Warehouse operators pay people to sweep aisles at night, and the dust settles on stock again by morning. They need an autonomous floor sweeping robot. It should clean dry concrete among racks, people and trucks, return to its dock and start again. It must take grit, dust and larger litter such as cups and wood splinters, and must not blow the dust back out. One person empties it without tools. Drivers must see it over low pallets. If it dies in an aisle, it must be possible to push it away by hand.

The operators' docks exist. Each offers 48 V and 8 A on two contacts, one above the other on the dock's centre line, 116 and 148 mm above the floor. Floors have joints, and ramps between halls. The air is dusty and between 5 and 35 °C. 

| Target | Limit |
|---|---|
| Floor space, length × width | at most 1,100 × 1,000 mm |
| Mass, empty | at most 75 kg |
| Swept width | at least 750 mm |
| Litter height | up to 60 mm |
| Dirt carried | 15 kg |
| Working speed; ramps | 0.3 m/s; 1 in 15 |
| Run time | 3.5 h at a mean 260 W, from 36.8 V |
| Push on anything touched at 0.3 m/s | at most 100 N |
| Warning light | at least 1,000 mm above the floor |
| Emptying | one person, no tools |
| Volume | 100 a year |
| Works cost; all tooling | €9,000 each; €40,000 |

The designer's answer:

## What 90 kg asks of two wheels

At the brief's limits the robot weighs 75 + 15 = 90 kg, or 883 N. A ramp of 1 in 15 takes 59 N, and rolling at 3% takes 26 N. On wheels of 80 mm radius, 85 N is 3.4 N·m each. The hub motors give 5.5 N·m rated and 16 N·m peak. Rated, that leaves 137 − 85 = 52 N for the drag of brushes and lip, still to be measured.

A sprung brake of 8 N·m in each hub gives 2 × 8 / 0.08 = 200 N without current, so a dead robot stays on the ramp. A quarter turn in the hub cap, with a 6 mm key, frees each wheel for pushing.

With 45 kg on one wheel, the 17 mm hollow shaft sees 441 N × 35 mm / 459 mm³ = 34 MPa where it leaves its clamp.

## Layout within a metre of aisle

| Choice | Taken | Rejected, and why |
|---|---|---|
| Pick-up | two tilted disc brushes, 450 mm | a roller fills a bin higher, but needs its own drive and a housing that passes 60 mm litter |
| Front support | a castor in the middle of each brush | castors outside the brushes swing through 94 mm each: 904 + 188 = 1,092 mm wide |
| Drive | hub motors | geared motors inboard: only 33 mm lies between shaft clamp and the bin's rail |
| Bin | the rear half of the drum draws out | lifting it out upward means raising a full bin over a 365 mm deck that carries lidar and mast |
| Front shell | vacuum formed | an injection mould this size could take the whole tooling budget |

The body is a drum of 740 mm, split just behind the axle. Frame, drives and electrics fill the front. The bin and its cover are the rear.

## A brush that turns round its own castor

The castor needs a post that stands still. The brush's hub therefore runs on two 6004 bearings round a fixed steel post, and the castor screws into the post's foot. Two ribs beside each post carry knocks into the floor plate.

The motor stands beside the post. Its 12:1 worm gear gives 250 rpm and 1.7 N·m, which a 20:50 tooth pair turns into 100 rpm and about 4 N·m. At a 10 N·m jam the tooth force is 4 N·m / 0.02 m = 200 N. On steel teeth of module 2, 15 mm wide, that is 200 / (2 × 15 × 0.32) = 21 MPa, little for C45, which yields above 300 MPa.

Each brush leans forward 6°, so it sweeps with its front edge. The sweeping plate under its rear half rises at the same 6°, and the bristles follow it. Each brush is in two halves, which slide off grooved pegs from the front with the robot on its wheels. The pegs' lower groove sets a worn brush down by 7.6 mm.

## Keeping 60 mm open from floor to bin

A rubber lip leads onto the plate, whose rear crest is 43 mm high. The lip's runners should lift it over floor joints, to be tested. The frame's floor lies at 112 mm. In the middle, the tightest place is over the plate's last ribs: 112 − 44.4 = 67.6 mm. The bin's sill is at 41 mm, below the crest, so dirt falls in.

A blower draws air through the bin and a pleated filter. Part of that air returns as a jet into the mouth's top left corner, and the rest leaves by slots. The scoop that turns the jet is only 7 mm deep, which leaves 112 − 7 − 44.4 = 60.6 mm over the ribs; at 16 mm deep it would leave 96 − 43 = 53 mm over the crest. It is 101 mm wide, so its opening of 98 × 5.5 = 539 mm² is as large as one of 37 × 14.5 mm. But it blows at 106.5 to 112 mm, and the lip of the bin's door lies at 108 to 110 mm: only the lowest 1.5 mm of the jet aim under the lip, and the rest strikes it or slips over it. I estimate the returned share at a quarter, still to be tested. Foam seals mouth and filter. It pushes back with about 60 N, which the bin's latch holds.

## A front that gives way by 30 mm

The whole shell slides on two tubes against two springs. Together they push 32 N at rest and 80 N fully home. A yoke holds two switches pressed, and either changes over after 1 mm. The short lands in the guides let one corner yield first, and the sides run inward by 7° so that they slide into the skin.

Stopping 90 kg from 0.3 m/s in the next 24 mm takes 90 × 0.09 / 0.048 = 170 N, and 170 + 59 = 229 N down a ramp. A travel of 20 mm would leave 14 mm and take 90 × 0.09 / 0.028 = 290 N, which the tyres may not hold on dusty concrete. The motors' peak gives 400 N. The brakes alone need 20 mm on the level, but 4.05 J / 141 N = 29 mm down a ramp, so the motors must do it.

## A bin that is also half the body

The bin slides on two ledges like a drawer. Drawn, it stands on two fixed wheels and a sprung tail castor. At home the two fixed wheels hang 10 mm off the floor. At a ramp's foot they need 123 / 15 = 8.2 mm.

The cover is aluminium. Its 1.5 mm skin of about 1,216 × 275 mm weighs 1.3 kg, against 3.9 kg in steel, and the person emptying it has to roll and tip it. Two thumb screws free the door and leave an opening of 372 × 185 mm.

## Pieces and processes at 100 a year

| Pieces | Material | Process, and what it asks |
|---|---|---|
| Frame | S235, mostly 3 mm; DC01, 1.5 mm | laser, folds, welding, paint; inside radii of one thickness |
| Front skin; bin cover | DC01; 5052 aluminium | laser, rolls, welding |
| Deck, lid, tray | 5052, 3 mm | laser; flat |
| Front shell | ABS, 3 mm | vacuum forming, routing; 1° of draft |
| Bin tub | HDPE, 4 mm | rotomoulding; 8 mm edges, shims for scatter |
| Gear cases, bumper guides, ducts, lamp housings | PA12 | powder printing; no tools |
| Posts, gears | C45 | turning, hobbing |
| Shaft clamps, lidar mount | 6061 | milling |
| Lip; skirt, seals | natural rubber; rubber, foam | moulding; cutting from sheet |

Motors, brakes, brushes, castors, battery, blower, sensors and lamps are bought.

## Electrics above, dust below

A tray with a foam edge closes off the space under the deck. Cooling air still enters by the open channel under the deck's tongue: this needs a filter, and the heat at 35 °C has to be worked out. Looms rise to it through grommets. Wheel cables come through the hollow shafts, and leads from the moving front go slack as it gives way. The contactor cuts wheels, brushes, blower and brake coils, while the computer stays on.

The warning light stands on a carbon mast that lifts out after one pin and one plug. A 100 N push at its top puts 100 × 0.85 = 85 N·m on its foot. The lidar mount that carries it is therefore screwed through the deck into a 4 mm steel channel.

## Building it, and getting back in

Weld and coat the frame. Then fit wheels, brush drives, blower and charger, the sliding front, the dressed tray, the skin and the deck. The battery slides in from behind, followed by the filter. The brushes' rear halves go on from below, then the pick-up, then the front halves from in front. The bin is built apart and pushed home, and its latch is set from above. The mast goes on last.

For service, draw the bin and take off the filter. The battery's two plugs are then within reach.

## Check against the brief

| Target | Verdict |
|---|---|
| Floor space | met: about 961 × 904 mm over the bristles |
| Mass | met as drawn: 65.4 kg rated; my sum of parts is 68 kg, which leaves 7 kg for guards, edges and mast foot, whose masses aren't worked out yet |
| Swept width | to be tested: the discs span 904 mm, but bear lightly at their sides |
| Litter | met in the middle: 67.6 mm; not shown under the air scoop: 60.6 mm spare 0.6 mm, but the plate can be set by 2 mm either way; the rib there must end short of the scoop, and the scoop become shallower |
| 15 kg of dirt | missed for light dirt: the brushes heap at best half of about 30 litres, so it needs 1 kg per litre; would 15 litres of light dirt do for the buyer? |
| Speed, ramp | clearance missed at the tail castor, which must hang 25 mm up, not 15; torque met before brush drag; drag and grip to be tested |
| Run time | to be tested, at 5 °C too: 25 Ah would give 36.8 V × 25 Ah / 260 W = 3.5 h, with no reserve for ageing; the battery's 32 Ah at 80% still give 36.8 × 32 × 0.8 / 260 = 3.6 h; if cold takes over 3% of that, it needs a larger battery; its case is 133 mm long and leaves 41 mm ahead of the filter |
| Push | missed beside and above the front shell: the hubs stand out by about 80 mm a side, and no switch feels a touch on them, the lamps or the mast; the lamps, and a fixed guard ahead of each turning hub, need soft switching edges, whose depth has to be worked out; the mast needs a sprung foot with a switch, as an edge would hide its lights, and the foot's force has to be worked out too; at the shell 80 N, if it stops within the travel, to be tested; the knock of the shell's own mass comes on top, and isn't worked out |
| Warning light | met: lens from 1,182 mm up |
| Emptying | no tools: met; one person: missed, as the full bin weighs about 24 kg and NIOSH allows 23 kg at best; it needs a tipping stand with ledges like the frame's, as the drawn bin hangs too low to roll onto a platform |
| Dust blown out | to be tested: the blower's air passes the filter before it leaves, but the returned jet can carry dust out through the 112 − 110 = 2 mm over the door's lip; a foam strip on the lip must close this gap and turn the jet down into the bin |
| Pushing a dead robot | met, once a 6 mm key has freed both hubs |
| Dock | heights met, but barely: the strips' faces span 111 to 117 and 143 to 149 mm, and should sit 2 mm higher; to get 42 V × 8 A from 48 V × 8 A, the charger needs 88% efficiency, to be confirmed |
| Volume, cost | not costed, which must be done before release; served by forming, rotomoulding and printing in place of injection moulds |

Weak spots, all still open:
- Leaving out the roller costs half the bin, hence my question on light dirt.
- There is no suspension, so an uneven floor can unload a drive wheel. The wheel loads have to be worked out, and the castors sprung if one lifts.
- At a ramp's foot the tail castor presses with about 100 N, and by leverage takes some 220 N off the drive wheels. It must hang 374 / 15 = 25 mm up, not 15, to stay clear.
- On dusty concrete the tyres may not hold even 170 N, or 229 N down a ramp, and the front then meets its stop. Both are to be tested on dust; if they slip, the front needs more travel.
- Electronics, lamps and brake coils take about 80 W and the blower up to 110 W. Heavy brushing shortens the run.
- The mast's foot hides 33 to 40° of the lidar's view to the rear. As the robot backs out of its dock, the bin's rear needs a switching edge too.

The model that follows still lacks the hub guards, switching edges, sprung mast foot, tipping stand and the foam strip on the door's lip. I won't release it before these and the open points above are settled, and the buyer has answered on light dirt.

design.py (build123d, millimetres) builds the pieces and their assembly, and ends with product, the parts list, where each made piece names the folder of its shop programs. Part 1 of 5:

FILE: design.py
import functools
import math

from build123d import *

# The origin lies on the floor under the middle of the axle; the robot drives toward -x, and its left side is -y.

SIDES = (-1, 1)  # left, right
SKIN_T, SHEET_T, PLATE_T = 1.5, 2, 3  # every fold has an inside radius of one thickness
M4_PLATE_T = 4  # a tapped plate is one diameter thick; thinner sheet carries self-clinching nuts
CLINCH_HOLE, CLINCH_BODY = {4: 5.4, 5: 6.4, 6: 8.7}, {4: (7.9, 2), 5: (8.7, 2), 6: (11, 4)}
CLEAR = {3: 3.4, 4: 4.5, 5: 5.5, 6: 6.6, 8: 9}  # clearance holes
WIDE = {4: 5.5, 5: 6.6}  # clearance holes where the threads lie in a weldment or a moulding
PITCH = {3: 0.5, 4: 0.7, 5: 0.8, 6: 1, 8: 1.25}
BOND = 0.1  # room a side for adhesive
SMALL_PILOT, LARGE_PILOT = 2.3, 3.3  # for the 2.9 and 4.2 thread-forming screws

# Drum: angles of the front half count from straight ahead, those of the rear half from the left side
DRUM_R, DECK_Z = 370, 365
UNDER_DECK = DECK_Z - PLATE_T
RIM_Z, RIM_R, RIM_SCREW_R = UNDER_DECK - M4_PLATE_T, 340, 351
INNER_R = DRUM_R - SKIN_T
SEAM_FRONT, SEAM_REAR, REAR_X = 3, 9, 36  # the open seam, and the centre of the rear half
SKIN_Z, REAR_SKIN_Z, SKIN_CORNER = 75, 87, 10
APRON_A, APRON_Z, OPENING_A, OPENING_Z = 27, 219, 60, 246  # the opening for the bumper
ARCH_R = 88
SKIN_SCREWS = [(s * a, z) for s in SIDES for a, z in ((30, 257), (45.5, 257), (61.2, 257), (61.2, 175), (61.2, 88))]
REAR_SCREWS = [(a, 95) for a in (11, 58, 78, 102, 122, 169)]
TONGUE_X, TONGUE_Y, TONGUE_R, TONGUE_GAP = 205, 85, 15, 5  # the fixed deck reaches back between the bin's wings
RIM_SCREWS = [(-RIM_SCREW_R * math.cos(math.radians(a)), s * RIM_SCREW_R * math.sin(math.radians(a))) for s in SIDES for a in (15, 57, 82)]
TONGUE_SCREWS = [(x, s * 75) for s in SIDES for x in (20, 70, 185)]  # four of them take the mast's moment
LID_LUG, LID_LUG_R = (70, 310), 12
LID_SCREWS = [(LID_LUG[0], s * LID_LUG[1]) for s in SIDES] + [(REAR_X + RIM_SCREW_R * math.cos(math.radians(a)), s * RIM_SCREW_R * math.sin(math.radians(a))) for s in SIDES for a in (55, 25)]
GRIP_X, GRIP_L, GRIP_W, GRIP_Z, GRIP_FLANGE = 278, 66, 230, 307, 20  # the slot in the lid, and the pocket under it
GRIP_WALLS = (-GRIP_L / 2, GRIP_L / 2 + 18)  # the fingers hook under the slot's rear edge
GRIP_STUDS = [(GRIP_X + wall + i * 12, s * 100) for i, wall in zip(SIDES, GRIP_WALLS) for s in SIDES]
LABEL_A, LABEL_Z, LABEL_T = (0.5, 16), (296, 355), 0.5
PANEL_Z, PANEL_FLANGE, PANEL_NOTCH_Z = 176, 20, 268  # the bin cover's front panel; its notch clears the spine however the bin tips
HAND_HOLE, HAND_AT, HAND_TRIM = (116, 38), (260, 320), 4  # by these the drawn bin is carried mouth up

# Frame
FLOOR_Z, FLOOR_Y, STEP_X, NOSE_X, NOSE_R = 112, 294, -238, -414, 108
NOSE_Y = 200  # the centres of the nose's corners, which follow the bumper's
NOSE_NOTCH, WING_NOTCH = (24, 74), (-142, 309)  # room for the charging contacts and for the bumper's sides as the bumper gives way
NOSE_RIB_X, NOSE_RIB_H, NOSE_RIB_OFF = (-385, -190), 22, 42  # a rib on each side of a brush post takes the castor's knocks down to the floor
FLOOR_TOP = FLOOR_Z + PLATE_T
BULKHEAD_X, BULKHEAD_Y, BULKHEAD_FLANGE = -22, 364, 24  # its rear face
EAR_X, WELL_Y, GUARD_S, GUARD_L, GUSSET_H = 32, 316, 66, 38, 50
WEB_Y, WEB_X, WEB_FLANGE, TRAY_Z = 140, -324, (-300, -155, 168), 244
PLENUM_X, PLENUM_Z, PLENUM_FOOT = STEP_X + PLATE_T, 230, 140  # its front wall laps the step; the height is that under its roof
WINDOW_Y = 134  # the filter shuts this window in the bulkhead, by which the battery slides out
RAIL_Y, RAIL_X, RAIL_Z = 244, 240, 20
LEDGE_Y, LEDGE_Z, LEDGE_RAMP, LEDGE_A, LEDGE_FLARE, LEDGE_R = 216, 64, 62, 18, 14, 6  # the bin slides on these like a drawer; their ends lift and centre it
HOOP_Z, HOOP_A, HOOP_FOOT = (248, 268), 66, 78
SPINE_Y, SPINE_Z, LATCH_W, LATCH_SLOT = 59, 286, 80, (6.4, 22)
TAIL_END, TAIL_LAND, TAIL_A, TAIL_R = GRIP_X + 16, 2, 20, 30  # the spine's tail ends round and blunt, with a short ramp for the latch
SEAT_X, SEAT_H, SEAT_BORE, SEAT_SLOT = (8, 68), 30, 44, (28, 12)  # a channel in the spine takes the mast's moment off the deck
LATCH_GAP, LATCH_SET = 3, 3  # room over and under the spine's tail, and how far the plunger can be set each way
LATCH_PLATE, LATCH_WINDOW, LATCH_SCREWS = (40, 70), 23, [(0, s * 25) for s in SIDES]  # the plunger goes in from above on a plate, its lower nut through the window
TAIL_SHOULDER, BIN_OVERRUN = 55, 1  # the keeper meets the tail's shoulders just past the latch's place, before the bin's switch bottoms
KEEPER_X, KEEPER_PLAY, KEEPER_LIP, KEEPER_A = (-29, -11), 7, (10, 14), 25  # the lip's neck and length
MOUTH_X, MOUTH_Y, SILL_Z, MOUTH_R, MOUTH_FOOT = -95, 186, 41, 10, 16  # the mouth is open up to the floor, and its sill lies under the sweeping plate's crest
GROMMET_HOLE, GROMMET_BORE, GROMMET_D = 20, 15, 25
FLOOR_GROMMETS = [(-57, s * 260) for s in SIDES]
WEB_HOLES, PLENUM_HOLE = [(-262, 218), (-66, 205)], (-165, 124)  # for the leads of charging contacts, charger and battery; the last come down beside the battery, clear of its way out

# Drive wheels: 6.5 inch hub motors on 17 shafts with a flat
WHEEL_R, TYRE_W, TYRE_Y, TYRE_BORE, TREADS = 80, 50, 324, 67, 40
DOME_R, DOME_FACE_R, DOME_H, CAP_R = 52, 33, 74, 20
RELEASE_R, RELEASE_KEY = 10, 6  # a quarter turn of the cap's middle frees the wheel from its brake disc
SHAFT_D, SHAFT_FLAT, STATOR_R, STATOR_SLOTS = 17, 7.5, 54, 27
CLAMP_X, CLAMP_Y, CLAMP_W, CLAMP_LOW, CLAMP_SLIT = (-30, 28), 280, 34, 18, 3
CLAMP_BOLTS, PINCH_X = [(x, y) for x in (-8, 18) for y in (-8, 8)], -20
CLAMP_DOWELS, DOWEL, DOWEL_PLAY = ((-16, -12), (5, 12)), (4, 12), 0.1  # ISO 2338; they set the wheels' toe
BRAKE_R, BRAKE_Z, BRAKE_DISC = (23, 46), (40, 58.4), (43, 53.2, 56.2)  # in the hub's dome; the disc's radius and faces
BIN_WHEEL_X, BIN_WHEEL_Y, BIN_WHEEL_Z, BIN_WHEEL_R, BIN_WHEEL_W = 123, 342, 35, 25, 18
LEG_W, LEG_FLANGE, LEG_SCREWS = 56, 72, [(s * 16, y) for s in SIDES for y in (16, 63)]
TAIL_X, TAIL_LIFT, TAIL_TRAVEL = 352, 15, 30  # the drawn bin settles mouth up on a sprung castor, which gives way on ramps
TAIL_D, TAIL_H, TAIL_STEM, TAIL_SCREW_Y = 24, 80, 12, 26
TAIL_BRACKET, TAIL_NICHE = (20, 40, 70), (55, 55)  # ahead of the castor's axis, half width, height

# Disc brushes: sizes along the tilted axis count from the top of the brush
BRUSH_X, BRUSH_Y, BRUSH_Z, BRUSH_TILT = -336, 226, 90, 6
BRUSH_HUB_R, BRUSH_HUB_H, BRUSH_BORE, BRUSH_WEB, BRUSH_PCD, TUFTS = 83, 18, 100, 5.7, 118, 130
BRISTLE_ROOT, BRISTLE_HOLLOW = -7, (73, 178)
WEAR_SPACER, WASHER, GROOVES = (6.4, 12, 6), (6.4, 18, 1.6), 2  # with ISO 7093 washers they make pegs with two grooves; the lower one takes a worn brush
BRUSH_PEGS = [(i * BRUSH_PCD / 2 / math.sqrt(2), s * BRUSH_PCD / 2 / math.sqrt(2)) for i in SIDES for s in SIDES]
BRUSH_SPLIT, BRUSH_LUG, BRUSH_CLAMP = 1, 8, (77, -3.4)  # each half slides onto two pegs from the front, and two screws draw the halves together
BRISTLE_RINGS = ((82, BRISTLE_ROOT, 4), (145, -36, 11), (226, -59, 16), (222, -67.1, 16))  # radius, height, and depth of the gaps between tufts
FLANGE_D, FLANGE_PCD = 140, 56
BEARING_D, BEARING_OD, BEARING_W, BEARING_LIP = 20, 42, 12, 37  # 6004-2RS
POST_SEAT, HUB_SEAT = BEARING_D - 0.014, BEARING_OD - 0.02  # g6 and N6: only the ring that turns is tight
SEAL_D, SEAL_OD, SEAL_W, SEAL_Z = 70, 90, 10, 6  # DIN 3760
SEAL_SEAT, SEAL_BARB = SEAL_OD - 0.4, (SEAL_OD - 1.2, 1.5)  # nylon creeps, so the seal is pressed in past a barb
MODULE, GEAR_TEETH, PINION_TEETH, BACKLASH = 2, 50, 20, 0.15
GEAR_Z, PINION_Z, PINION_BOSS, PINION_SCREW_Z = (27, 42), (26, 43), (28, 53), 48
PINION_X = MODULE * (GEAR_TEETH + PINION_TEETH) / 2
NOSE_H = 54  # underside of the chassis' nose
POST_FLANGE, POST_SHOULDER, POST_PILOT, POST_PCD, POST_ANGLES = (64, 10), 26, 12, 50, (0, 110, 250)  # uneven, so that it fits one way
CLIP_GROOVE, CLIP_W, CLIP_T = 19, 1.3, 1.2  # DIN 471
CASE_R, CASE_SMALL_R, CASE_WALL, CASE_Z, CASE_LUG = 58, 29, 3, 19, 5
CASE_SCREWS = [(x, s * y) for x, y in ((-16, 61), (30, 58)) for s in SIDES]
CASE_PEGS, PEG_D = [(0, s * (CASE_R + 3)) for s in SIDES], 4  # they centre the seal on the post
MOTOR_SHAFT, MOTOR_FLAT, MOTOR_PILOT, MOTOR_THREAD = 10, 4, 22, 10
GEARBOX, MOTOR_D, MOTOR_L, MOTOR_AXIS = (62, 56, 58), 52, 88, (14, 35)
MOTOR_SCREWS = [(i * 14, s * 14) for i in SIDES for s in SIDES]
CASTOR_D, CASTOR_W, CASTOR_H, CASTOR_TRAIL, CASTOR_HEAD, CASTOR_STEM = 50, 18, 70, 22, 36, 15  # in the middle of each brush
CASTOR_X = BRUSH_X + (BRUSH_Z - CASTOR_H) * math.tan(math.radians(BRUSH_TILT))

# Pick-up
SKIRT_T, SKIRT_Y, SKIRT_Z = 3, 250, (0.1, 40)
SKIRT_SPACER, LIP_SPACER = (5.3, 10, 2.5), (4.3, 7, 3.4)  # bore, outside, length: the screws clamp steel, and squeeze the rubber by a sixth
SPACER_GRIP = 0.3  # the rubber's holes are so much smaller, and keep the spacers while the pick-up is fitted
PAN_X, PAN_Y, PAN_NECK, PAN_R, PAN_Z = -280, 215, 57, 105, 43  # the sweeping plate; its height is that of its rear edge
PAN_REAR = MOUTH_X - PLATE_T - SKIRT_SPACER[2]
PAN_SCREW_Z, PAN_SCREW_Y, PAN_SET = 26, (-180, -60, 60, 180), 2  # slots let the pick-up be set down until lip and skirt lie on the floor
PAN_RIBS, PAN_RIB_R, PAN_RIB_A, PAN_RIB_W = [(-133, 54, -35), (-72, 100, -35)], 90, 36, 8  # from the plate's rear edge: along, across, heading
LIP_X, LIP_T, LIP_EDGE, LIP_TAIL, LIP_SCREW, LIP_Z, LIP_STRIP = -385, 4, 0.5, 24, (12, 28), 0.1, (18, 80)
RUNNER_W, RUNNER_H, RUNNER_LEAD, RUNNER_A, RUNNER_NOTCHES, RUNNER_NOTCH = 12, 12, 10, 25, (7, 20, 33), 4  # their soles begin ahead of the lip's edge
GASKET_T, GASKET_W, GASKET_GAP = 10, 10, 7  # soft open-cell foam, 5 kPa at this 30% squeeze: 60 N push the bin home

# Bin: 30 litres, of which the brushes heap about half
TUB_SHIM = (5.3, 10, 4)  # packed to suit the moulding, whose sizes stray by 1%
TUB_X, TUB_Y, TUB_Z, TUB_R, TUB_WALL, TUB_EDGE = -6, 240, (22, 172), INNER_R - 5, 4, 8
KEEL_Y, KEEL_X, KEEL_RISE = LEDGE_Y - TUB_EDGE, (235, 280), 16  # the floor hangs between the ledges, and steps up toward the tail for ramps
WING_X, WING_Z = 88, LEDGE_Z
SNOUT_X, SNOUT_Z = MOUTH_X + GASKET_GAP, 109
HOOD_X, HOOD_Y, HOOD_Z = 120, 222, 242
BEAD_R, BEAD_H = 30, 3  # beads stiffen the flats
BEADS = [(s * y, z, x) for s in SIDES for y, z, x in ((65, TUB_Z[0], (-60, 220)), (170, TUB_Z[0], (-60, 220)), (65, TUB_Z[1], (60, 285)), (190, TUB_Z[1], (60, 300)))]
HATCH_Z, FLAP_WAY = 226, (204, 97, 125)  # mouth and hatch are one opening, for emptying and cleaning; it is wider where the flap passes
DOOR_X, DOOR_Y, DOOR_Z, DOOR_SCREWS = -40, 214, (108, 236), [(s * 200, 165) for s in SIDES]  # the door shuts it down to the mouth
SCREEN_D, SCREEN_PITCH, SCREEN_GRID = 18, (24, 22), (9, 4)  # its holes hold paper back from the filter
HINGE_X, HINGE_L, HINGE_LEAF, HINGE_T, HINGE_PIN, HINGE_ROLL = -14, 300, 16, 1, 2, 20
FLAP_X, FLAP_Y, FLAP_A = (3, 82), 199, 7  # the flap falls shut as the bin is drawn
FINGER_Y, FINGER_REACH, FINGER_R = 176, 36, 6  # two fingers on the frame hold it open
RIVET_NUT_HOLE, RIVET_NUT_HEAD = 7, 1

# Air
FILTER_Z, FILTER_W, FILTER_H, FILTER_DEEP, FILTER_RIM, FILTER_SCREW_Y, FILTER_FLANGE = 176, 232, 92, 34, 7, 150, (320, 128)
BLOWER_X, BLOWER_Z, BLOWER_R, BLOWER_W, BLOWER_INLET, BLOWER_OUTLET = -92, 187, 55, 50, 52, 36
BLOWER_MOTOR = (52, 36)
BLOWER_SCREWS = [(s * 52, 34) for s in SIDES]
DUCT_X, DUCT_Y, DUCT_H, DUCT_WALL = (-153, -105), (-250, -144), 17, 2
DUCT_SCREWS, RETURN_AT, RETURN_SIZE = [(-162, -178), (-162, -230)], (-129, -164), (36, 34)
GUIDE_X, GUIDE_Y, GUIDE_Z = -154, 50.5, 105  # a flat scoop over the litter's path turns the returned air into a top corner of the mouth

# Bumper
BUMPER_X, BUMPER_REAR, BUMPER_Y, BUMPER_Z, BUMPER_TOP = -451, -176, 319, 90, 242
BUMPER_R, BUMPER_EDGE, BUMPER_WALL, BUMPER_DRAFT = 118, 8, 3, 1
BUMPER_TRAVEL, BUMPER_TAPER = 30, 7  # the whole bumper gives way, and its sides run inward so as to slide into the skin
CORNER_REACH = math.tan(math.radians(45 + BUMPER_TAPER / 2))  # from a corner to where its round begins, in radii
RECESS_Y, RECESS_Z, RECESS_R = 176, 167, 12
NOTCH_Y, NOTCH_Z = (84, 114), 106
BAY_X, BAY_Y, BAY_R = -360, 150, 10  # routed out of the recess' floor for the frame
CUT_BACK = (-196, 190, 240)  # the recess ends short of blower and charger; from this width the rear edge runs out to the sides' length
SHELF_X, SHELF_Y, SHELF_SCREW_X, SHELF_ARM, SHELF_TAB = (-422, -396), 152, -408, 36, (-351, 190)  # it carries the bumper; the rear face and the top of its two tabs
SLIDE_Y, SLIDE_Z, SLIDE_W, SLIDE_FOOT, SLIDE_PAD, SLIDE_SCREWS = 114, 180, 24, 6, (-386, -366), (62, 100)  # the guides; their screws count from the nose's tip
SLIDE_TUBE, SLIDE_BORE, SLIDE_WALL = (5.3, 10, 70), (10.6, 12), 8  # a short land in each guide lets one corner give way before the other
SPRING_WIRE, SPRING_D, SPRING_COILS, SPRING_FREE, SPRING_L = 1.2, 14, 11, 75, 55  # 16 N each at rest and 40 N pushed home
SPRING_SEAT, YOKE_X = SHELF_TAB[0] + SPRING_L, SHELF_TAB[0] + SLIDE_TUBE[2]
SWITCH_D, SWITCH_L, SWITCH_PROUD, SWITCH_TRAVEL, SWITCH_NUT = 12, 45, 2, 4, (17, 4)  # sealed plunger switches, which change over after 1
BUMPER_SWITCH_Z, BIN_SWITCH_AT = 200, (125, 336)  # the yoke at rest and the latched bin hold them pressed
RIB_ZS, RIB_H, RIB_T, RIB_Y, RIB_END = (99, 131, 226), 17, 7, 189, -184
SONAR_Z, SONAR_ANGLES, SONAR_HOLE, SONAR_D, SONAR_L = 188, (7, 61), 22, 28, 16
CONTACT_ZS, CONTACT, CONTACT_STEP, CONTACT_PITCH = (116, 148), (16, 40, 6), (10, 32, 4), 22
BLOCK_T, BLOCK_Y, BLOCK_Z, BLOCK_RIB = 4, 68, (110, 156), (18, 26)  # behind the contacts
CONTACT_THREAD, CONTACT_SLEEVE = 7, (3.2, 5, BUMPER_WALL + BLOCK_T)  # the screws clamp brass on brass
WIDE_WASHER, LOCK_WASHER = (3.2, 9, 0.8), (3.1, 6.2, 0.8)  # ISO 7093 and DIN 127
FLOOR_SENSOR, FLOOR_SENSOR_AT, FLOOR_SENSOR_A = (12, 16), (-438, 58, NOTCH_Z), (32, 30)  # they look down and outward through the notch
BAR_X, BAR_Z, BAR_S, BAR_WALL, BAR_Y = -431, 189, 20, 1.5, 155
HOLDER_S, END_HOLDER_Y, END_HOLDER_W, MID_HOLDER_W, HOLDER_FOOT, MID_SCREW_Y = 26, 138, 36, 110, 5, 46
NOSE_BOX, EYE_D = (18, 28, 13), 8
LOW_LIDAR_X, LOW_LIDAR_D, LOW_LIDAR_H, LOW_LIDAR_SCREW_Y = -386, 54, 47, 28

# Lamps, speaker and deck fittings
LAMP_X, LAMP_Y, LAMP_Z, LAMP_H, LAMP_CORNER_Y, LAMP_END_A = -343, 206, 335, 52, 271, 49
LAMP_D, LAMP_HOLE, HEADLAMP_L, LAMP_SCREW_A, LAMP_LEAD_A, PRINT_WALL, LEAD_HOLE = 38, 30, 16, (27.5, 43), 34, 3, 12
SPEAKER_X, SPEAKER_W, SPEAKER_Z, FACE_T = -419, 90, 220, 4
GRILLE_Z, GRILLE_D, GRILLE_PITCH, GRILLE_SLOT, CAMERA_Z, CAMERA_D, CAMERA_L = 305, 80, 3, 1.4, 238, 22, 22
FACE_SCREWS = [(s * 36, z) for s in SIDES for z in (233, 352)]
SPEAKER_PITCH, SPEAKER_BOSS, BOX_SCREW_Z, BOX_LEAD = 53, 6, (276, 346), (26, 292)
SKIN_LEADS, LEAD_BORE = [(s * LAMP_LEAD_A, LAMP_Z) for s in SIDES] + [(math.degrees(math.asin(BOX_LEAD[0] / DRUM_R)), BOX_LEAD[1])], 8
PUCK_X, PUCK_D, PUCK_H, PUCK_STUD = -310, 90, 17, 14
ROD_X, ROD_Z, ROD_D, ROD_Y, ROD_BLOCKS, ROD_BLOCK, ROD_OFFSET = -8, 9, 7, (57, 305), (80, 187, 294), (18, 20, 15), 4.5
STOP_AT, KEY_AT, START_AT, MAST_SOCKET_AT = (165, 0), (132, -42), (184, -44), (84, 36)
BUTTON_HOLE, SMALL_BUTTON_HOLE, PLUG_H = 19.2, 16.2, 34
STOP_L, BUTTON_L, SOCKET_L, ROD_LEAD, ROD_BUSH = 32, 30, 14, 5.5, 7  # under the deck
LEAD_SLOT = 3  # lets a part in with its lead on

# Lidar and mast
LIDAR_X, LIDAR_D, LIDAR_PCD, MAST_X = 2, (49, 45), 34, 46
PEDESTAL_R, PEDESTAL_H, PEDESTAL_LOBE, PEDESTAL_POCKET, PEDESTAL_PITCH = 54, 18, 18, (56, 4), 58
PEDESTAL_BORE = GROMMET_D + 1  # clears the grommet of the lidar's lead
PEDESTAL_TOP, PEDESTAL_SINK = DECK_Z + PEDESTAL_H, (10, 8)  # its screws are sunk out of sight
COLUMN_D, COLUMN_H, COLUMN_PITCH, CUP_PCD = (30, 25), 44, 16, 11
GUARD_R, GUARD_T = 33, 6
CUP_D, CUP_BORE, CUP_H, CUP_FLOOR, PIN_D, PIN_H = 35, 22.2, 34, 6, 6, 20
CUP_Z = PEDESTAL_TOP + COLUMN_H + GUARD_T
TUBE_D, TUBE_BORE, TUBE_TOP = 22, 19, 1067
SPIGOT, SPIGOT_SHANK, SPIGOT_SOCKET = (24, 43), 40, (12, 18)  # DIN 14620 form A, with its ISO 4165 socket
INSERT_Z, INSERT_L = 11, 70  # above the cup's foot, clear of its screws
ARM_H, ARM_SHELF, ARM_REACH, ARM_LUG, ARM_SCREWS = 52, 39, 80, (24, 18), (17, (11, 43))
ARM_Z = CUP_Z + CUP_H
SPOT_X, SPOT_PIVOT, SPOT_D, SPOT_L, SPOT_TILT, SPOT_LEAD, SPOT_LENS = -22, 19, 82, 86, 14, 18, (-42, 41)  # the lens' place counts from the pivot
SPOT_BASE, SPOT_NOTCHES = (35, 11), 12
SLEEVE_D, SLEEVE_H, SLEEVE_ZS, SPOUT_H, SPOUT_L, SPOUT_D, SPOUT_A, SPOUT_BORE = 25, 37, (647, 566), 24, 52, (16, 11), 30, 6
SPOUT_GROOVES, SPOUT_GROOVE, BEACON_FLUTES = range(26, 48, 5), (1, 2), 60
BEACON_Z, BEACON_D, BEACON_SOCKET, BEACON_LEVELS, BEACON_BOLT = TUBE_TOP, 104, 30, (48, 85, 99, 115, 162), (27, 15)  # socket, bellows, cone, base, lens

# Electrics
BATTERY, STRAP_W, STRAP_SCREW_Y = (133, 220, 112), 40, 124
PAD, PAD_GAP = (30, 120, 4), 3  # foam pads, squeezed by a quarter, wedge it between the plenum's wall, its roof and the strap
BATTERY_X, STRAP_Z = PLENUM_X + SKIN_T + PAD_GAP + BATTERY[0] / 2, FLOOR_TOP + BATTERY[2] / 2
BATTERY_GRIP, BATTERY_GRIP_Z = (30, 110, 10), 18
BATTERY_SOCKET, BATTERY_SOCKET_Y, BATTERY_SOCKET_Z = (4, 22, 14), (92, 66), 90  # load and charge; drawing their plugs isolates the robot
CHARGER, CHARGER_AT = (90, 136, 58), (-117, 224)
CHARGER_SCREWS = [(CHARGER_AT[0] + i * 12, CHARGER_AT[1] + s * (CHARGER[1] / 2 + 7)) for i in SIDES for s in SIDES]
TRAY_TOP, TRAY_R, TRAY_X = TRAY_Z + PLATE_T, 362, BULKHEAD_X - PLATE_T - 2
TRAY_SEAL_R, TRAY_SEAL_T, TRAY_SEAL_SQUEEZE = 352, 4, 0.6  # tray and seal shut the electrics off from the brushes' dust
TRAY_SCREWS = [(x, s * 157) for s in SIDES for x in (-286, -168)]
TRAY_GROMMETS = [(-325, 60), (-124, -280), (-124, 280), (-58, 290), (-325, -60), FLOOR_GROMMETS[0], (BLOWER_X, -290), PLENUM_HOLE]
TIE_OFF = 19  # from a grommet to the hole for its loom's tie: outward, but ahead where the right web is in the way
TIE_HOLES = [(x - TIE_OFF, y) if (x, y) == PLENUM_HOLE else (x, y + math.copysign(TIE_OFF, y)) for x, y in TRAY_GROMMETS]
STANDOFF_H, STANDOFF_HOLE = 8, 4.2
BOARD_X, BOARD_Y, BOARD_AT, BOARD_T, BOARD_INSET = (-85, 55), 95, (-225, -25), 1.6, 5
BOARD_HOLES = [(x - i * BOARD_INSET, j * (BOARD_Y - BOARD_INSET)) for i, x in zip(SIDES, BOARD_X) for j in (-1, 0, 1)]
COMPUTER, COMPUTER_AT, COMPUTER_PITCH, CHIP_H = (122, 170), (-95, -20), (110, 158), 6
COMPUTER_HOLES = [(i * COMPUTER_PITCH[0] / 2, s * COMPUTER_PITCH[1] / 2) for i in SIDES for s in SIDES]
SINK_S, SINK_H, SINK_BASE, SINK_SLOT, SINK_PITCH, SINK_SLOTS, SINK_SCREWS = 120, 24, 6, 6, 8, 11, (70, 64)
SINK_Z = TRAY_Z + STANDOFF_H + BOARD_T + CHIP_H
FAN_S, FAN_T, FAN_PITCH, FAN_BORE, FAN_HUB, FAN_BLADES, GUARD_WIRE = 120, 25, 105, 116, 42, 7, 1.6
DRIVER, DRIVER_AT, DRIVER_PITCH = (97, 150, 31), (-98, 190), 140
CONTACTOR_D, CONTACTOR_H, CONTACTOR_AT, CONTACTOR_PITCH = 40, 50, (-228, 112), 54
FUSE, FUSE_AT, FUSE_PITCH = (50, 24, 22), (-165, 88), 60
TRAY_NUTS = [(DRIVER_AT[0], DRIVER_AT[1] + s * DRIVER_PITCH / 2) for s in SIDES] + [(CONTACTOR_AT[0] + s * CONTACTOR_PITCH / 2, CONTACTOR_AT[1]) for s in SIDES] + [(FUSE_AT[0] + s * FUSE_PITCH / 2, FUSE_AT[1]) for s in SIDES]
FOOT_T = 3  # the mounting ears of bought units
PORT, PORT_PITCH, TERMINAL, TERMINAL_PITCH, STUD_PITCH, STUD_H = (15, 16, 14), (20, 152), (10, 30, 6), (79, 40), 20, 6  # on computer, wheel driver and contactor
BLOWER_END = -WEB_Y - PLATE_T - FOOT_T - BLOWER_W - BLOWER_MOTOR[1]
POD_LANE, WEB_LANE, SPINE_LANE, CONTACT_LANE, EYE_LANE, BATTERY_LANE = 280, 164, (326, 332), (-424, 153), (-72, 171), -76  # where looms run
PLUG_PITCH, PLUG_HIGH = {"drives": 7.2, "supply": 5}, 12  # XT60 and XT30
PLUGS = {  # the middles of the power board's upright, keyed sockets
    "drives": (-30, 87), "supply": (33, 87), "brakes": (-47, 75), "right brush": (-79, 56), "left brush": (-79, 36), "blower": (-47, 15),
    "driver": (47, 77), "coil": (47, 63), "mast": (47, 45), "stop": (47, 28), "key": (47, 13), "start": (47, -14), "fan": (47, -30), "computer": (47, -54),
    "sonar 4": (-48, -13), "sonar 3": (-48, -25), "sonar 2": (-48, -37), "sonar 1": (-48, -49), "docking eye": (-48, -61), "right floor": (-48, -73), "left floor": (-36, -87),
    "left lamp": (-26, -73), "right lamp": (-12, -73), "left bumper": (-73, -75), "right bumper": (-73, -20), "bin": (-66, 80),
}

UP, DOWN, AHEAD, BACK = (0, 0, 1), (0, 0, -1), (-1, 0, 0), (1, 0, 0)
ON, UNDER = (Align.CENTER, Align.CENTER, Align.MIN), (Align.CENTER, Align.CENTER, Align.MAX)


def place(at, way=UP, x=None):
    return Plane(origin=at, z_dir=way, x_dir=x).location


def polar(r, angle):
    return r * math.cos(math.radians(angle)), r * math.sin(math.radians(angle))


def on_drum(angle, z, r=DRUM_R):
    """A place on the front half's wall, facing outward."""
    x, y = polar(1, 180 - angle)
    return place((r * x, r * y, z), (x, y, 0), UP)


def on_rear(angle, z, r=DRUM_R):
    x, y = polar(1, angle - 90)
    return place((REAR_X + r * x, r * y, z), (x, y, 0), UP)


def lean(z):
    """How far the bumper's drafted wall stands back at this height."""
    return (z - BUMPER_Z) * math.tan(math.radians(BUMPER_DRAFT))


def corner_centre(side, z):
    return BUMPER_X + BUMPER_R + lean(z), side * (BUMPER_Y - BUMPER_R - lean(z) * CORNER_REACH)


def on_corner(side, angle, z):
    (x, y), (x0, y0) = polar(1, 180 - side * angle), corner_centre(side, z)
    return place((x0 + BUMPER_R * x, y0 + BUMPER_R * y, z), (x, y, (abs(x) + abs(y) * CORNER_REACH) * lean(BUMPER_Z + 1)))


def on_bumper(y, z):
    return place((BUMPER_X + lean(z), y, z), (-1, 0, lean(BUMPER_Z + 1)), (0, 1, 0))


def floor_sensor(side):
    """The middle of its window, facing the way it looks."""
    (x, y, z), (down, out) = FLOOR_SENSOR_AT, FLOOR_SENSOR_A
    level, drop = polar(1, down)
    ahead, aside = polar(level, out)
    return place((x, side * y, z), (-ahead, side * aside, -drop))


def brush_axis(side):
    return Location((BRUSH_X, side * BRUSH_Y, BRUSH_Z), (0, -BRUSH_TILT, 0))


def nose_z(x, above=0):
    """Height of the nose's underside, or of a plane so far above it."""
    tilt = math.radians(BRUSH_TILT)
    return BRUSH_Z + (NOSE_H + above) / math.cos(tilt) + (x - BRUSH_X) * math.tan(tilt)


def pan_z(x):
    return PAN_Z + (x - PAN_REAR) * math.tan(math.radians(BRUSH_TILT))


NOSE_TIP = Location((NOSE_X, 0, nose_z(NOSE_X)), (0, -BRUSH_TILT, 0))
BEHIND_CONTACTS = on_bumper(0, sum(CONTACT_ZS) / 2) * Location((0, 0, -BUMPER_WALL))
SLIDE_SPOTS = [NOSE_TIP * Location((x, s * SLIDE_Y, 0)) for s in SIDES for x in SLIDE_SCREWS]
STRAP_SPOTS = [place((PLENUM_X, s * STRAP_SCREW_Y, STRAP_Z), BACK) for s in SIDES]
DOOR_SPOTS = [place((TUB_X, y, z), AHEAD) for y, z in DOOR_SCREWS]
HINGE_R = HINGE_PIN / 2 + HINGE_T
HINGE_AT = Location((HINGE_X, 0, DOOR_Z[0] - HINGE_R))
FLAP_OPEN, FLAP_UNDER = HINGE_AT * Rotation(0, FLAP_A, 0), HINGE_PIN / 2 - SKIN_T
FLAP_SHUT = math.degrees(math.asin((HINGE_AT.position.Z - TUB_Z[0] - TUB_WALL - 0.2) / math.hypot(FLAP_X[1], FLAP_UNDER)) + math.atan(FLAP_UNDER / FLAP_X[1]))  # on the tub's floor
TAIL_SEAT = TAIL_LIFT + CASTOR_H + TAIL_TRAVEL + PLATE_T  # underside of the tail castor's bracket
PAN_TOP = Location((PAN_REAR, 0, PAN_Z), (0, -BRUSH_TILT, 0))
LIP_SCREWS = [Location((PAN_X, 0, pan_z(PAN_X)), (0, -BRUSH_TILT, 0)) * Location((LIP_SCREW[0], s * LIP_SCREW[1], 0)) for s in SIDES]
LEG_NUTS = [(BIN_WHEEL_X + x, s * (BIN_WHEEL_Y - y)) for s in SIDES for x, y in LEG_SCREWS]
HOLDER_SCREWS = [(SHELF_SCREW_X, s * y) for y in (END_HOLDER_Y, MID_SCREW_Y, LOW_LIDAR_SCREW_Y) for s in SIDES]
PEDESTAL_SCREWS = [(LIDAR_X + i * PEDESTAL_PITCH / 2, s * PEDESTAL_PITCH / 2) for i in SIDES for s in SIDES]
LIDAR_SCREWS = [(LIDAR_X + polar(LIDAR_PCD / 2, a)[0], polar(LIDAR_PCD / 2, a)[1]) for a in (60, 180, 300)]
COLUMN_SCREWS = [(MAST_X, s * COLUMN_PITCH / 2) for s in SIDES]
CUP_SCREWS = [polar(CUP_PCD / 2, a) for a in (0, 120, 240)]


def shape(points):
    """A polygon that faces up, whichever way round its corners are given."""
    area = sum(a[0] * b[1] - b[0] * a[1] for a, b in zip(points, [*points[1:], points[0]]))
    with BuildSketch() as flat:
        Polygon(*(points if area > 0 else points[::-1]), align=None)
    return flat.sketch


def span(x0, x1, y0, y1):
    return shape([(x0, y0), (x1, y0), (x1, y1), (x0, y1)])


def corners(sketch, *points):
    return [min(sketch.vertices(), key=lambda v: math.dist((v.X, v.Y), p)) for p in points]


def folded(points, t):
    """Section of a folded sheet: the points run along one face, and the metal lies to their left."""
    ways = [(Vector(*b) - Vector(*a)).normalized() for a, b in zip(points, points[1:])]
    lefts = [Vector(-w.Y, w.X) for w in ways]
    mitres = [lefts[0], *((a + b) / (1 + a.dot(b)) for a, b in zip(lefts, lefts[1:])), lefts[-1]]
    others = [(p[0] + t * m.X, p[1] + t * m.Y) for p, m in zip(points, mitres)]
    with BuildSketch() as section:
        add(shape([*points, *others[::-1]]))
        for k in range(1, len(points) - 1):
            inside, outside = (others[k], points[k]) if ways[k - 1].cross(ways[k]).Z > 0 else (points[k], others[k])
            fillet(corners(section, inside), t)
            fillet(corners(section, outside), 2 * t)
    return section.sketch


def front_plan(r):
    with BuildSketch() as plan:
        Circle(r)
        add(span(-r, 0, -r, r), mode=Mode.INTERSECT)
        add(span(0, SEAM_FRONT, -r, r))
    return plan.sketch


def rear_plan(r, front=SEAM_REAR):
    with BuildSketch() as plan:
        with Locations((REAR_X, 0)):
            Circle(r)
        add(span(REAR_X, REAR_X + r, -r, r), mode=Mode.INTERSECT)
        add(span(front, REAR_X, -r, r))
    return plan.sketch


def sector(a0, a1):
    return shape([(0, 0), *(polar(2 * DRUM_R, 180 - a) for a in (a0, (a0 + a1) / 2, a1))])


def tapped(d, depth):
    """A blind tapped hole under z = 0: the thread, and the tap drill three pitches further."""
    with BuildPart() as hole:
        Cylinder(d / 2, depth, align=UNDER)
        Cylinder(round(d - PITCH[d], 1) / 2, depth + 3 * PITCH[d], align=UNDER)
    return hole.part


def gear_outline(teeth):
    """Involute teeth of 20 degrees with rounded roots, the first tooth on +x."""
    pitch = MODULE * teeth / 2
    base, root, tip = pitch * math.cos(math.radians(20)), pitch - 1.25 * MODULE, pitch + MODULE
    involute = lambda r: math.sqrt((r / base) ** 2 - 1) - math.acos(base / r)
    half = lambda r: math.degrees((math.pi * MODULE / 2 - BACKLASH) / (2 * pitch) + involute(pitch) - involute(max(r, base)))
    start = root + 0.45 * MODULE
    radii = [start + (tip - start) * k / 5 for k in range(6)]
    foot = half(start) + math.degrees(0.36 * MODULE / root)
    with BuildLine() as tooth:
        for s in SIDES:
            ThreePointArc(polar(root, s * foot), polar(root + 0.13 * MODULE, s * (0.7 * half(start) + 0.3 * foot)), polar(start, s * half(start)))
            Spline(*[polar(r, s * half(r)) for r in radii])
        ThreePointArc(polar(tip, -half(tip)), (tip, 0), polar(tip, half(tip)))
        Line(polar(root, foot), polar(root, 360 / teeth - foot))
    return Face(Wire([edge.rotate(Axis.Z, 360 * k / teeth) for k in range(teeth) for edge in tooth.edges()]))


# The welded frame


def make_chassis():
    hoop_r = INNER_R - PLATE_T
    with BuildPart() as chassis:
        with BuildSketch(Plane.XZ):
            add(folded([(BRUSH_X, nose_z(BRUSH_X)), (STEP_X, nose_z(STEP_X)), (STEP_X, FLOOR_Z), (EAR_X, FLOOR_Z)], PLATE_T))
        extrude(amount=FLOOR_Y, both=True)
        with BuildSketch(Plane(NOSE_TIP)):
            with Locations((NOSE_R, 0)):
                SlotCenterToCenter(2 * NOSE_Y, 2 * NOSE_R, rotation=90)
            add(span(0, NOSE_R, -FLOOR_Y, FLOOR_Y), mode=Mode.INTERSECT)
            RectangleRounded(2 * NOSE_NOTCH[0], 2 * NOSE_NOTCH[1], 8, mode=Mode.SUBTRACT)
        extrude(amount=PLATE_T)
        with BuildSketch(Plane.XY.offset(FLOOR_Z)):  # wings out to the hoop, and ears over the wheel clamps
            Circle(hoop_r)
            add(span(polar(-hoop_r, OPENING_A)[0], BULKHEAD_X - PLATE_T - GUARD_S + SHEET_T, -DRUM_R, DRUM_R), mode=Mode.INTERSECT)
            add(span(MOUTH_X, EAR_X, -WELL_Y, WELL_Y))
            for s in SIDES:
                add(span(STEP_X, WING_NOTCH[0], s * FLOOR_Y, s * WING_NOTCH[1]), mode=Mode.SUBTRACT)
        extrude(amount=PLATE_T)
        with BuildSketch(Plane.XY.offset(FLOOR_Z)):
            add(span(BULKHEAD_X, EAR_X, -RAIL_Y, RAIL_Y))
            with Locations(*[(x, s * (CLAMP_Y + CLAMP_W / 2 + y)) for s in SIDES for x, y in CLAMP_BOLTS]):
                Circle(CLEAR[6] / 2)
            with Locations(*[(x, s * (CLAMP_Y + CLAMP_W / 2) + y) for s in SIDES for x, y in CLAMP_DOWELS]):
                Circle((DOWEL[0] + DOWEL_PLAY) / 2)
            with Locations(*FLOOR_GROMMETS):
                Circle(GROMMET_HOLE / 2)
            with Locations(*CHARGER_SCREWS, *DUCT_SCREWS):
                Circle(CLINCH_HOLE[4] / 2)
            with Locations(RETURN_AT):
                RectangleRounded(*RETURN_SIZE, PLATE_T)
        extrude(amount=PLATE_T, mode=Mode.SUBTRACT)
        with Locations(*SLIDE_SPOTS):
            Hole(CLINCH_HOLE[5] / 2, PLATE_T)
        for s in SIDES:
            with BuildSketch(Plane(brush_axis(s)).offset(NOSE_H)):
                Circle(POST_PILOT / 2 + 0.1)
                with Locations(*[polar(POST_PCD / 2, a) for a in POST_ANGLES]):
                    Circle(CLEAR[6] / 2)
                with Locations(*CASE_SCREWS):
                    Circle(CLINCH_HOLE[4] / 2)
                with Locations(*CASE_PEGS):
                    Circle(PEG_D / 2 + 0.15)
                with Locations((PINION_X, 0)):
                    Circle(MOTOR_PILOT / 2 + 0.1)
                    with Locations(*MOTOR_SCREWS):
                        Circle(CLEAR[5] / 2)
            extrude(amount=PLATE_T, mode=Mode.SUBTRACT)
    return chassis.part


def make_nose_rib():
    (front, rear), step = NOSE_RIB_X, STEP_X + PLATE_T
    top = lambda x: (x, nose_z(x, PLATE_T + NOSE_RIB_H))
    with BuildPart() as rib:
        with BuildSketch(Plane.XZ):
            add(shape([(front, nose_z(front, PLATE_T)), (step, nose_z(step, PLATE_T)), (step, FLOOR_TOP + 5), (step + 5, FLOOR_TOP), (rear, FLOOR_TOP), (rear, FLOOR_TOP + 6),
                       top(step + NOSE_RIB_H / 2), top(BRUSH_X - POST_FLANGE[0] / 2), (front, nose_z(front, PLATE_T + 6))]))
        extrude(amount=PLATE_T / 2, both=True)
    return rib.part


def make_bulkhead():
    face = BULKHEAD_X - PLATE_T
    with BuildPart() as bulkhead:
        with BuildSketch(Plane.XZ):
            add(folded([(BULKHEAD_X, FLOOR_TOP), (BULKHEAD_X, UNDER_DECK), (BULKHEAD_X - BULKHEAD_FLANGE, UNDER_DECK)], PLATE_T))
        extrude(amount=RIM_R - 10, both=True)
        with BuildSketch(Plane.YZ.offset(face)):
            add(span(-BULKHEAD_Y, BULKHEAD_Y, FLOOR_TOP + GUARD_S - SHEET_T, RIM_Z - 3 * PLATE_T))
            for s in SIDES:  # shoulders for the rim
                add(span(s * (RIM_R - 5), s * BULKHEAD_Y, RIM_Z - 3 * PLATE_T, RIM_Z))
        extrude(amount=PLATE_T)
        with BuildSketch(Plane.YZ.offset(BULKHEAD_X)):
            add(span(-SPINE_Y, SPINE_Y, SPINE_Z, DECK_Z))  # the way into the spine, for leads and cooling air
            for s in SIDES:
                add(span(s * WELL_Y, s * BULKHEAD_Y, FLOOR_TOP, FLOOR_TOP + GUARD_S - SHEET_T))
            with Locations((0, FLOOR_TOP)):
                RectangleRounded(2 * WINDOW_Y, 2 * (PLENUM_Z - FLOOR_TOP), PLATE_T)
            with Locations(*[(s * FILTER_SCREW_Y, FILTER_Z) for s in SIDES]):
                Circle(CLINCH_HOLE[5] / 2)
            with Locations(BIN_SWITCH_AT):
                Circle(SWITCH_D / 2 + 0.1)
        extrude(amount=-BULKHEAD_FLANGE, mode=Mode.SUBTRACT)
    return bulkhead.part


def web(blower):
    rear, step = BULKHEAD_X - PLATE_T, STEP_X + PLATE_T
    fold = TRAY_Z - 2 * PLATE_T
    with BuildPart() as plate:
        with BuildSketch(Plane.XZ.offset(WEB_Y)):
            add(shape([(rear, FLOOR_TOP), (rear, TRAY_Z), (WEB_FLANGE[1] + 5, TRAY_Z), (WEB_FLANGE[1] + 5, fold - PLATE_T), (WEB_FLANGE[1], fold - PLATE_T), (WEB_FLANGE[1], fold), (WEB_FLANGE[0], fold),
                       (WEB_X, nose_z(WEB_X, PLATE_T) + 12), (WEB_X, nose_z(WEB_X, PLATE_T)), (step, nose_z(step, PLATE_T)), (step, FLOOR_TOP + 5), (step + 5, FLOOR_TOP)]))
            if blower:
                with Locations((BLOWER_X, BLOWER_Z)):
                    Circle(BLOWER_INLET / 2, mode=Mode.SUBTRACT)
                    with Locations(*BLOWER_SCREWS):
                        Circle(CLINCH_HOLE[4] / 2, mode=Mode.SUBTRACT)
            else:
                with Locations(*WEB_HOLES):
                    Circle(GROMMET_HOLE / 2, mode=Mode.SUBTRACT)
        extrude(amount=PLATE_T)
        with BuildSketch(Plane.YZ.offset(WEB_FLANGE[0])):
            add(folded([(-WEB_Y, fold - PLATE_T), (-WEB_Y, TRAY_Z), (-WEB_FLANGE[2], TRAY_Z)], PLATE_T))
        extrude(amount=WEB_FLANGE[1] - WEB_FLANGE[0])
        with Locations(*[(x, y, TRAY_Z) for x, y in TRAY_SCREWS if y < 0]):
            Hole(CLINCH_HOLE[5] / 2, PLATE_T)
    return plate.part


def make_left_web():
    return web(blower=True)


def make_right_web():
    with BuildPart() as plate:
        add(web(blower=False))
        mirror(about=Plane.XZ, mode=Mode.REPLACE)
    return plate.part


def make_plenum():
    """Closes the clean side of the filter between the webs; the battery lies in it."""
    with BuildPart() as plenum:
        with BuildSketch(Plane.XZ):
            add(folded([(BULKHEAD_X - PLATE_T, PLENUM_Z + SKIN_T), (PLENUM_X, PLENUM_Z + SKIN_T), (PLENUM_X, PLENUM_FOOT)], SKIN_T))
        extrude(amount=WEB_Y, both=True)
        with Locations(*STRAP_SPOTS):
            Hole(CLINCH_HOLE[5] / 2, SKIN_T)
        with Locations((*PLENUM_HOLE, PLENUM_Z)):
            Hole(GROMMET_HOLE / 2, SKIN_T)
    return plenum.part


def make_wheel_guard():
    """A square corner with two equal flanges, so that it fits either side."""
    flat = GUARD_S - 3 * SHEET_T
    with BuildPart() as guard:
        with BuildSketch():
            add(span(0, flat, 0, flat))
        extrude(amount=SHEET_T)
        for plane, way in ((Plane.XZ, -1), (Plane.YZ, 1)):
            with BuildSketch(plane):
                add(folded([(flat - SHEET_T, 0), (GUARD_S, 0), (GUARD_S, GUARD_L)], SHEET_T))
            extrude(amount=way * flat)
    return guard.part


def make_gusset():
    """Ties the ear over a wheel clamp to the bulkhead."""
    reach = EAR_X - BULKHEAD_X
    with BuildPart() as gusset:
        with BuildSketch(Plane.XZ):
            add(shape([(0, 0), (reach, 0), (reach, 6), (6, GUSSET_H), (0, GUSSET_H)]))
        extrude(amount=PLATE_T / 2, both=True)
    return gusset.part

def make_mouth_frame():
    with BuildPart() as frame:
        with BuildSketch(Plane.YZ.offset(MOUTH_X)) as flat:
            add(span(-WELL_Y, WELL_Y, MOUTH_FOOT, FLOOR_Z))
            chamfer(flat.vertices().group_by(Axis.Y)[0], 25)
            with Locations((0, FLOOR_Z)):
                RectangleRounded(2 * MOUTH_Y, 2 * (FLOOR_Z - SILL_Z), MOUTH_R, mode=Mode.SUBTRACT)
            with Locations(*[(y, PAN_SCREW_Z) for y in PAN_SCREW_Y]):
                SlotCenterToCenter(2 * PAN_SET, CLEAR[5], rotation=90, mode=Mode.SUBTRACT)
        extrude(amount=-PLATE_T)
    return frame.part


def make_left_rail():
    top = LEDGE_Z - 1
    with BuildPart() as rail:
        with BuildSketch(Plane.XZ.offset(RAIL_Y)):
            add(shape([(MOUTH_X, RAIL_Z), (RAIL_X - 20, RAIL_Z), (RAIL_X, RAIL_Z + 10), (RAIL_X, top), (WING_X - TUB_EDGE - 4, top), (EAR_X, FLOOR_Z), (MOUTH_X, FLOOR_Z)]))
        extrude(amount=PLATE_T)
    return rail.part


def make_right_rail():
    with BuildPart() as rail:
        add(make_left_rail())
        mirror(about=Plane.XZ, mode=Mode.REPLACE)
    return rail.part


def make_left_ledge():
    """Its end is bent down and cut away, to pick the bin's snout up from the floor and steer it in."""
    knee = RAIL_X + 5
    along, drop = polar(LEDGE_RAMP, LEDGE_A)
    with BuildPart() as ledge:
        with BuildSketch(Plane.XZ.offset(LEDGE_Y)):
            add(folded([(knee + along, LEDGE_Z - drop), (knee, LEDGE_Z), (MOUTH_X, LEDGE_Z)], PLATE_T))
        extrude(amount=RAIL_Y - LEDGE_Y)
        with BuildSketch(Plane(Location((knee, -LEDGE_Y, LEDGE_Z), (0, LEDGE_A, 0)))):
            add(shape([(4 * PLATE_T, 0), (LEDGE_RAMP, 0), (LEDGE_RAMP, -LEDGE_FLARE)]))
        extrude(amount=-PLATE_T, mode=Mode.SUBTRACT)
        fillet(ledge.edges().filter_by(lambda e: e.center().X > knee + along - 1 and e.length < PLATE_T + 0.1), LEDGE_R)
    return ledge.part


def make_right_ledge():
    with BuildPart() as ledge:
        add(make_left_ledge())
        mirror(about=Plane.XZ, mode=Mode.REPLACE)
    return ledge.part


def make_air_guide():
    """A scoop under the floor, open toward the mouth: the returned air leaves it as a jet into the bin."""
    rear = MOUTH_X - PLATE_T
    with BuildPart() as guide:
        with BuildSketch(Plane.YZ.offset(rear)):
            add(folded([(-GUIDE_Y, FLOOR_Z), (-GUIDE_Y, GUIDE_Z), (GUIDE_Y, GUIDE_Z), (GUIDE_Y, FLOOR_Z)], SKIN_T))
        extrude(amount=GUIDE_X + 2 * SKIN_T + 0.5 - rear)
        with BuildSketch(Plane.XZ):
            add(folded([(GUIDE_X, FLOOR_Z), (GUIDE_X, GUIDE_Z), (rear, GUIDE_Z)], SKIN_T))
        extrude(amount=GUIDE_Y - 2 * SKIN_T - 0.5, both=True)
    return guide.part


def make_flap_finger():
    """Hangs from the floor, and reaches in under the bin's door."""
    x, y, z = (FLAP_OPEN * Location((FINGER_REACH, 0, FLAP_UNDER - FINGER_R))).position
    root, top, low = DOOR_X - 6, z + FINGER_R, z - FINGER_R
    with BuildPart() as finger:
        with BuildSketch(Plane.XZ):
            add(shape([(MOUTH_X, FLOOR_Z), (root, FLOOR_Z), (root, top), (x, top), (x, low), (root, low)]))
            with Locations((x, z)):
                Circle(FINGER_R)
        extrude(amount=PLATE_T / 2, both=True)
    return finger.part


def make_hoop():
    """The rolled arch that the front skin is screwed to."""
    with BuildPart() as hoop:
        with BuildSketch(Plane.XY.offset(HOOP_FOOT)):
            Circle(INNER_R)
            Circle(INNER_R - PLATE_T, mode=Mode.SUBTRACT)
            add(sector(-HOOP_A, HOOP_A), mode=Mode.INTERSECT)
        extrude(amount=HOOP_Z[1] - HOOP_FOOT)
        with BuildSketch():
            add(sector(-OPENING_A, OPENING_A))
        extrude(amount=HOOP_Z[0], mode=Mode.SUBTRACT)
        with Locations(*[on_drum(a, z) for a, z in SKIN_SCREWS]):
            Hole(CLINCH_HOLE[5] / 2, 10)
    return hoop.part


def make_spine(ramp=True):
    """The channel under the deck's tongue; its tail takes the bin's latch."""
    with BuildPart() as spine:
        with BuildSketch(Plane.YZ.offset(BULKHEAD_X)):
            add(folded([(TONGUE_Y - 1, UNDER_DECK), (SPINE_Y, UNDER_DECK), (SPINE_Y, SPINE_Z), (-SPINE_Y, SPINE_Z), (-SPINE_Y, UNDER_DECK), (1 - TONGUE_Y, UNDER_DECK)], PLATE_T))
        extrude(amount=TONGUE_X - 8 - BULKHEAD_X)
        with BuildSketch(Plane.XY.offset(UNDER_DECK)):  # the flanges begin behind the seam
            add(span(BULKHEAD_X, SEAM_FRONT, -TONGUE_Y, TONGUE_Y))
        extrude(amount=-3 * PLATE_T, mode=Mode.SUBTRACT)
        with BuildSketch(Plane.XY.offset(SPINE_Z)) as tail:
            add(span(0, TAIL_END, -LATCH_W / 2, LATCH_W / 2))
            fillet(tail.vertices().group_by(Axis.X)[-1], TAIL_R)
            add(span(0, GRIP_X + KEEPER_X[0] - BIN_OVERRUN, -TAIL_SHOULDER, TAIL_SHOULDER))
            fillet([v for v in tail.vertices() if v.X > 0 and abs(v.Y) > TAIL_SHOULDER - 1], 4)
        extrude(amount=-PLATE_T)
        with BuildSketch(Plane.XY.offset(SPINE_Z)):
            with Locations((GRIP_X, 0)):
                SlotOverall(LATCH_SLOT[1], LATCH_SLOT[0], rotation=90)
        extrude(amount=-PLATE_T, mode=Mode.SUBTRACT)
        with Locations(*[(x, y, UNDER_DECK) for x, y in TONGUE_SCREWS]):
            Hole(CLINCH_HOLE[4] / 2, PLATE_T)
        if ramp:
            rise = PLATE_T - TAIL_LAND
            with BuildSketch(Plane.XZ):
                add(shape([(TAIL_END, SPINE_Z - rise), (TAIL_END, SPINE_Z), (TAIL_END - rise / math.tan(math.radians(TAIL_A)), SPINE_Z)]))
            extrude(amount=LATCH_W / 2, both=True, mode=Mode.SUBTRACT)
    return spine.part


def make_mast_seat():
    """Welded between the spine's walls, and by its tongue into the bulkhead's flange; the pedestal is screwed through the deck to it."""
    flat = SPINE_Y - 2 * M4_PLATE_T - 1
    with BuildPart() as seat:
        with BuildSketch(Plane.YZ.offset(SEAT_X[0])):
            add(folded([(SPINE_Y, -SEAT_H), (SPINE_Y, 0), (-SPINE_Y, 0), (-SPINE_Y, -SEAT_H)], M4_PLATE_T))
        extrude(amount=SEAT_X[1] - SEAT_X[0])
        with BuildSketch():
            add(span(BULKHEAD_X - BULKHEAD_FLANGE, SEAM_FRONT, -SPINE_Y, SPINE_Y))
            add(span(SEAM_FRONT, SEAT_X[0], -flat, flat))
        extrude(amount=-M4_PLATE_T)
        with BuildSketch():
            with Locations((LIDAR_X, 0)):
                Circle(SEAT_BORE / 2)
            with Locations((MAST_X, 0)):
                SlotOverall(*SEAT_SLOT, rotation=90)
            with Locations(*PEDESTAL_SCREWS):
                Circle(CLINCH_HOLE[5] / 2)
        extrude(amount=-M4_PLATE_T, mode=Mode.SUBTRACT)
    return seat.part


# Skins and decks


def make_front_skin():
    with BuildPart() as skin:
        with BuildSketch(Plane.XY.offset(SKIN_Z)):
            add(front_plan(DRUM_R))
            add(front_plan(INNER_R), mode=Mode.SUBTRACT)
        extrude(amount=UNDER_DECK - SKIN_Z)
        for a0, a1, z in ((-OPENING_A, OPENING_A, APRON_Z), (APRON_A, OPENING_A, OPENING_Z), (-OPENING_A, -APRON_A, OPENING_Z)):
            with BuildSketch():
                add(sector(a0, a1))
            extrude(amount=z, mode=Mode.SUBTRACT)
        fillet(skin.edges().group_by(Axis.Z)[0].filter_by(GeomType.LINE).sort_by(Axis.X)[:2], SKIN_CORNER)
        with BuildSketch(Plane.XZ):
            with Locations((0, WHEEL_R)):
                Circle(ARCH_R)
            add(span(-ARCH_R, ARCH_R, 0, WHEEL_R))
        extrude(amount=DRUM_R, both=True, mode=Mode.SUBTRACT)
        with Locations(*[on_drum(a, z) for a, z in SKIN_SCREWS]):
            Hole(WIDE[5] / 2, 5)
        with Locations(*[on_drum(s * a, LAMP_Z) for s in SIDES for a in LAMP_SCREW_A], *[on_drum(0, z) for z in BOX_SCREW_Z]):
            Hole(CLEAR[4] / 2, 5)
        with Locations(*[on_drum(a, z) for a, z in SKIN_LEADS]):
            Hole(LEAD_HOLE / 2, 5)
    return skin.part


def make_front_rim():
    with BuildPart() as rim:
        with BuildSketch():
            add(front_plan(INNER_R))
            add(front_plan(RIM_R), mode=Mode.SUBTRACT)
            with Locations(*RIM_SCREWS):
                Circle(4 / 2, mode=Mode.SUBTRACT)
        extrude(amount=M4_PLATE_T)
    return rim.part


def make_deck():
    with BuildPart() as deck:
        with BuildSketch() as plan:
            add(front_plan(DRUM_R))
            add(span(0, TONGUE_X, -TONGUE_Y, TONGUE_Y))
            fillet(plan.vertices().group_by(Axis.X)[-1], TONGUE_R)
            holes = ((WIDE[4], RIM_SCREWS + TONGUE_SCREWS), (CLEAR[5], PEDESTAL_SCREWS), (CLEAR[6], COLUMN_SCREWS), (CLEAR[3], LIDAR_SCREWS + [(ROD_X - ROD_OFFSET, y) for y in ROD_BLOCKS]),
                     (GROMMET_HOLE, [(LIDAR_X, 0)]), (ROD_BUSH, [(ROD_X + ROD_OFFSET / 2, y + ROD_LEAD) for y in ROD_BLOCKS]), (12.2, [(PUCK_X, 0)]), (SMALL_BUTTON_HOLE, [STOP_AT, MAST_SOCKET_AT]), (BUTTON_HOLE, [KEY_AT, START_AT]))
            for d, spots in holes:
                with Locations(*spots):
                    Circle(d / 2, mode=Mode.SUBTRACT)
        extrude(amount=PLATE_T)
    return deck.part


def make_rear_skin():
    with BuildPart() as skin:
        with BuildSketch(Plane.XY.offset(REAR_SKIN_Z)):
            add(rear_plan(DRUM_R))
            add(rear_plan(INNER_R), mode=Mode.SUBTRACT)
        extrude(amount=UNDER_DECK - REAR_SKIN_Z)
        with BuildSketch(Plane.XZ):
            with Locations((0, WHEEL_R)):
                Circle(ARCH_R)
        extrude(amount=DRUM_R, both=True, mode=Mode.SUBTRACT)
        with Locations(*[on_rear(a, z) for a, z in REAR_SCREWS]):
            Hole(WIDE[5] / 2, 5)
    return skin.part


def make_rear_rim():
    front = SEAM_REAR + SKIN_T
    with BuildPart() as rim:
        with BuildSketch():
            add(rear_plan(INNER_R, front))
            add(rear_plan(RIM_R, front), mode=Mode.SUBTRACT)
            for s in SIDES:
                with Locations((LID_LUG[0], s * (LID_LUG[1] + LID_LUG_R))):
                    SlotCenterToCenter(2 * LID_LUG_R, 2 * LID_LUG_R, rotation=90)
            with Locations(*LID_SCREWS):
                Circle(CLINCH_HOLE[4] / 2, mode=Mode.SUBTRACT)
        extrude(amount=PLATE_T)
    return rim.part


def make_rear_panel():
    """The flange along its top takes the pull of the hands to the rim."""
    flange_y = RIM_R - 0.2
    with BuildPart() as panel:
        with BuildSketch(Plane.XZ):
            add(folded([(PANEL_FLANGE, UNDER_DECK), (0, UNDER_DECK), (0, PANEL_Z)], SKIN_T))
        extrude(amount=flange_y, both=True)
        with BuildSketch(Plane.YZ):
            add(span(-INNER_R, INNER_R, PANEL_Z, UNDER_DECK - 3 * SKIN_T))
            for s in SIDES:
                add(span(s * (flange_y + SKIN_T), s * INNER_R, PANEL_Z, UNDER_DECK))
        extrude(amount=SKIN_T)
        with BuildSketch(Plane.YZ):
            add(span(-HOOD_Y - 4, HOOD_Y + 4, PANEL_Z, HOOD_Z + 4))
            add(span(-TONGUE_Y - TONGUE_GAP, TONGUE_Y + TONGUE_GAP, PANEL_NOTCH_Z, UNDER_DECK))
            with Locations(*[(s * HAND_AT[0], HAND_AT[1]) for s in SIDES]):
                SlotOverall(*HAND_HOLE)
        extrude(amount=PANEL_FLANGE, mode=Mode.SUBTRACT)
    return panel.part
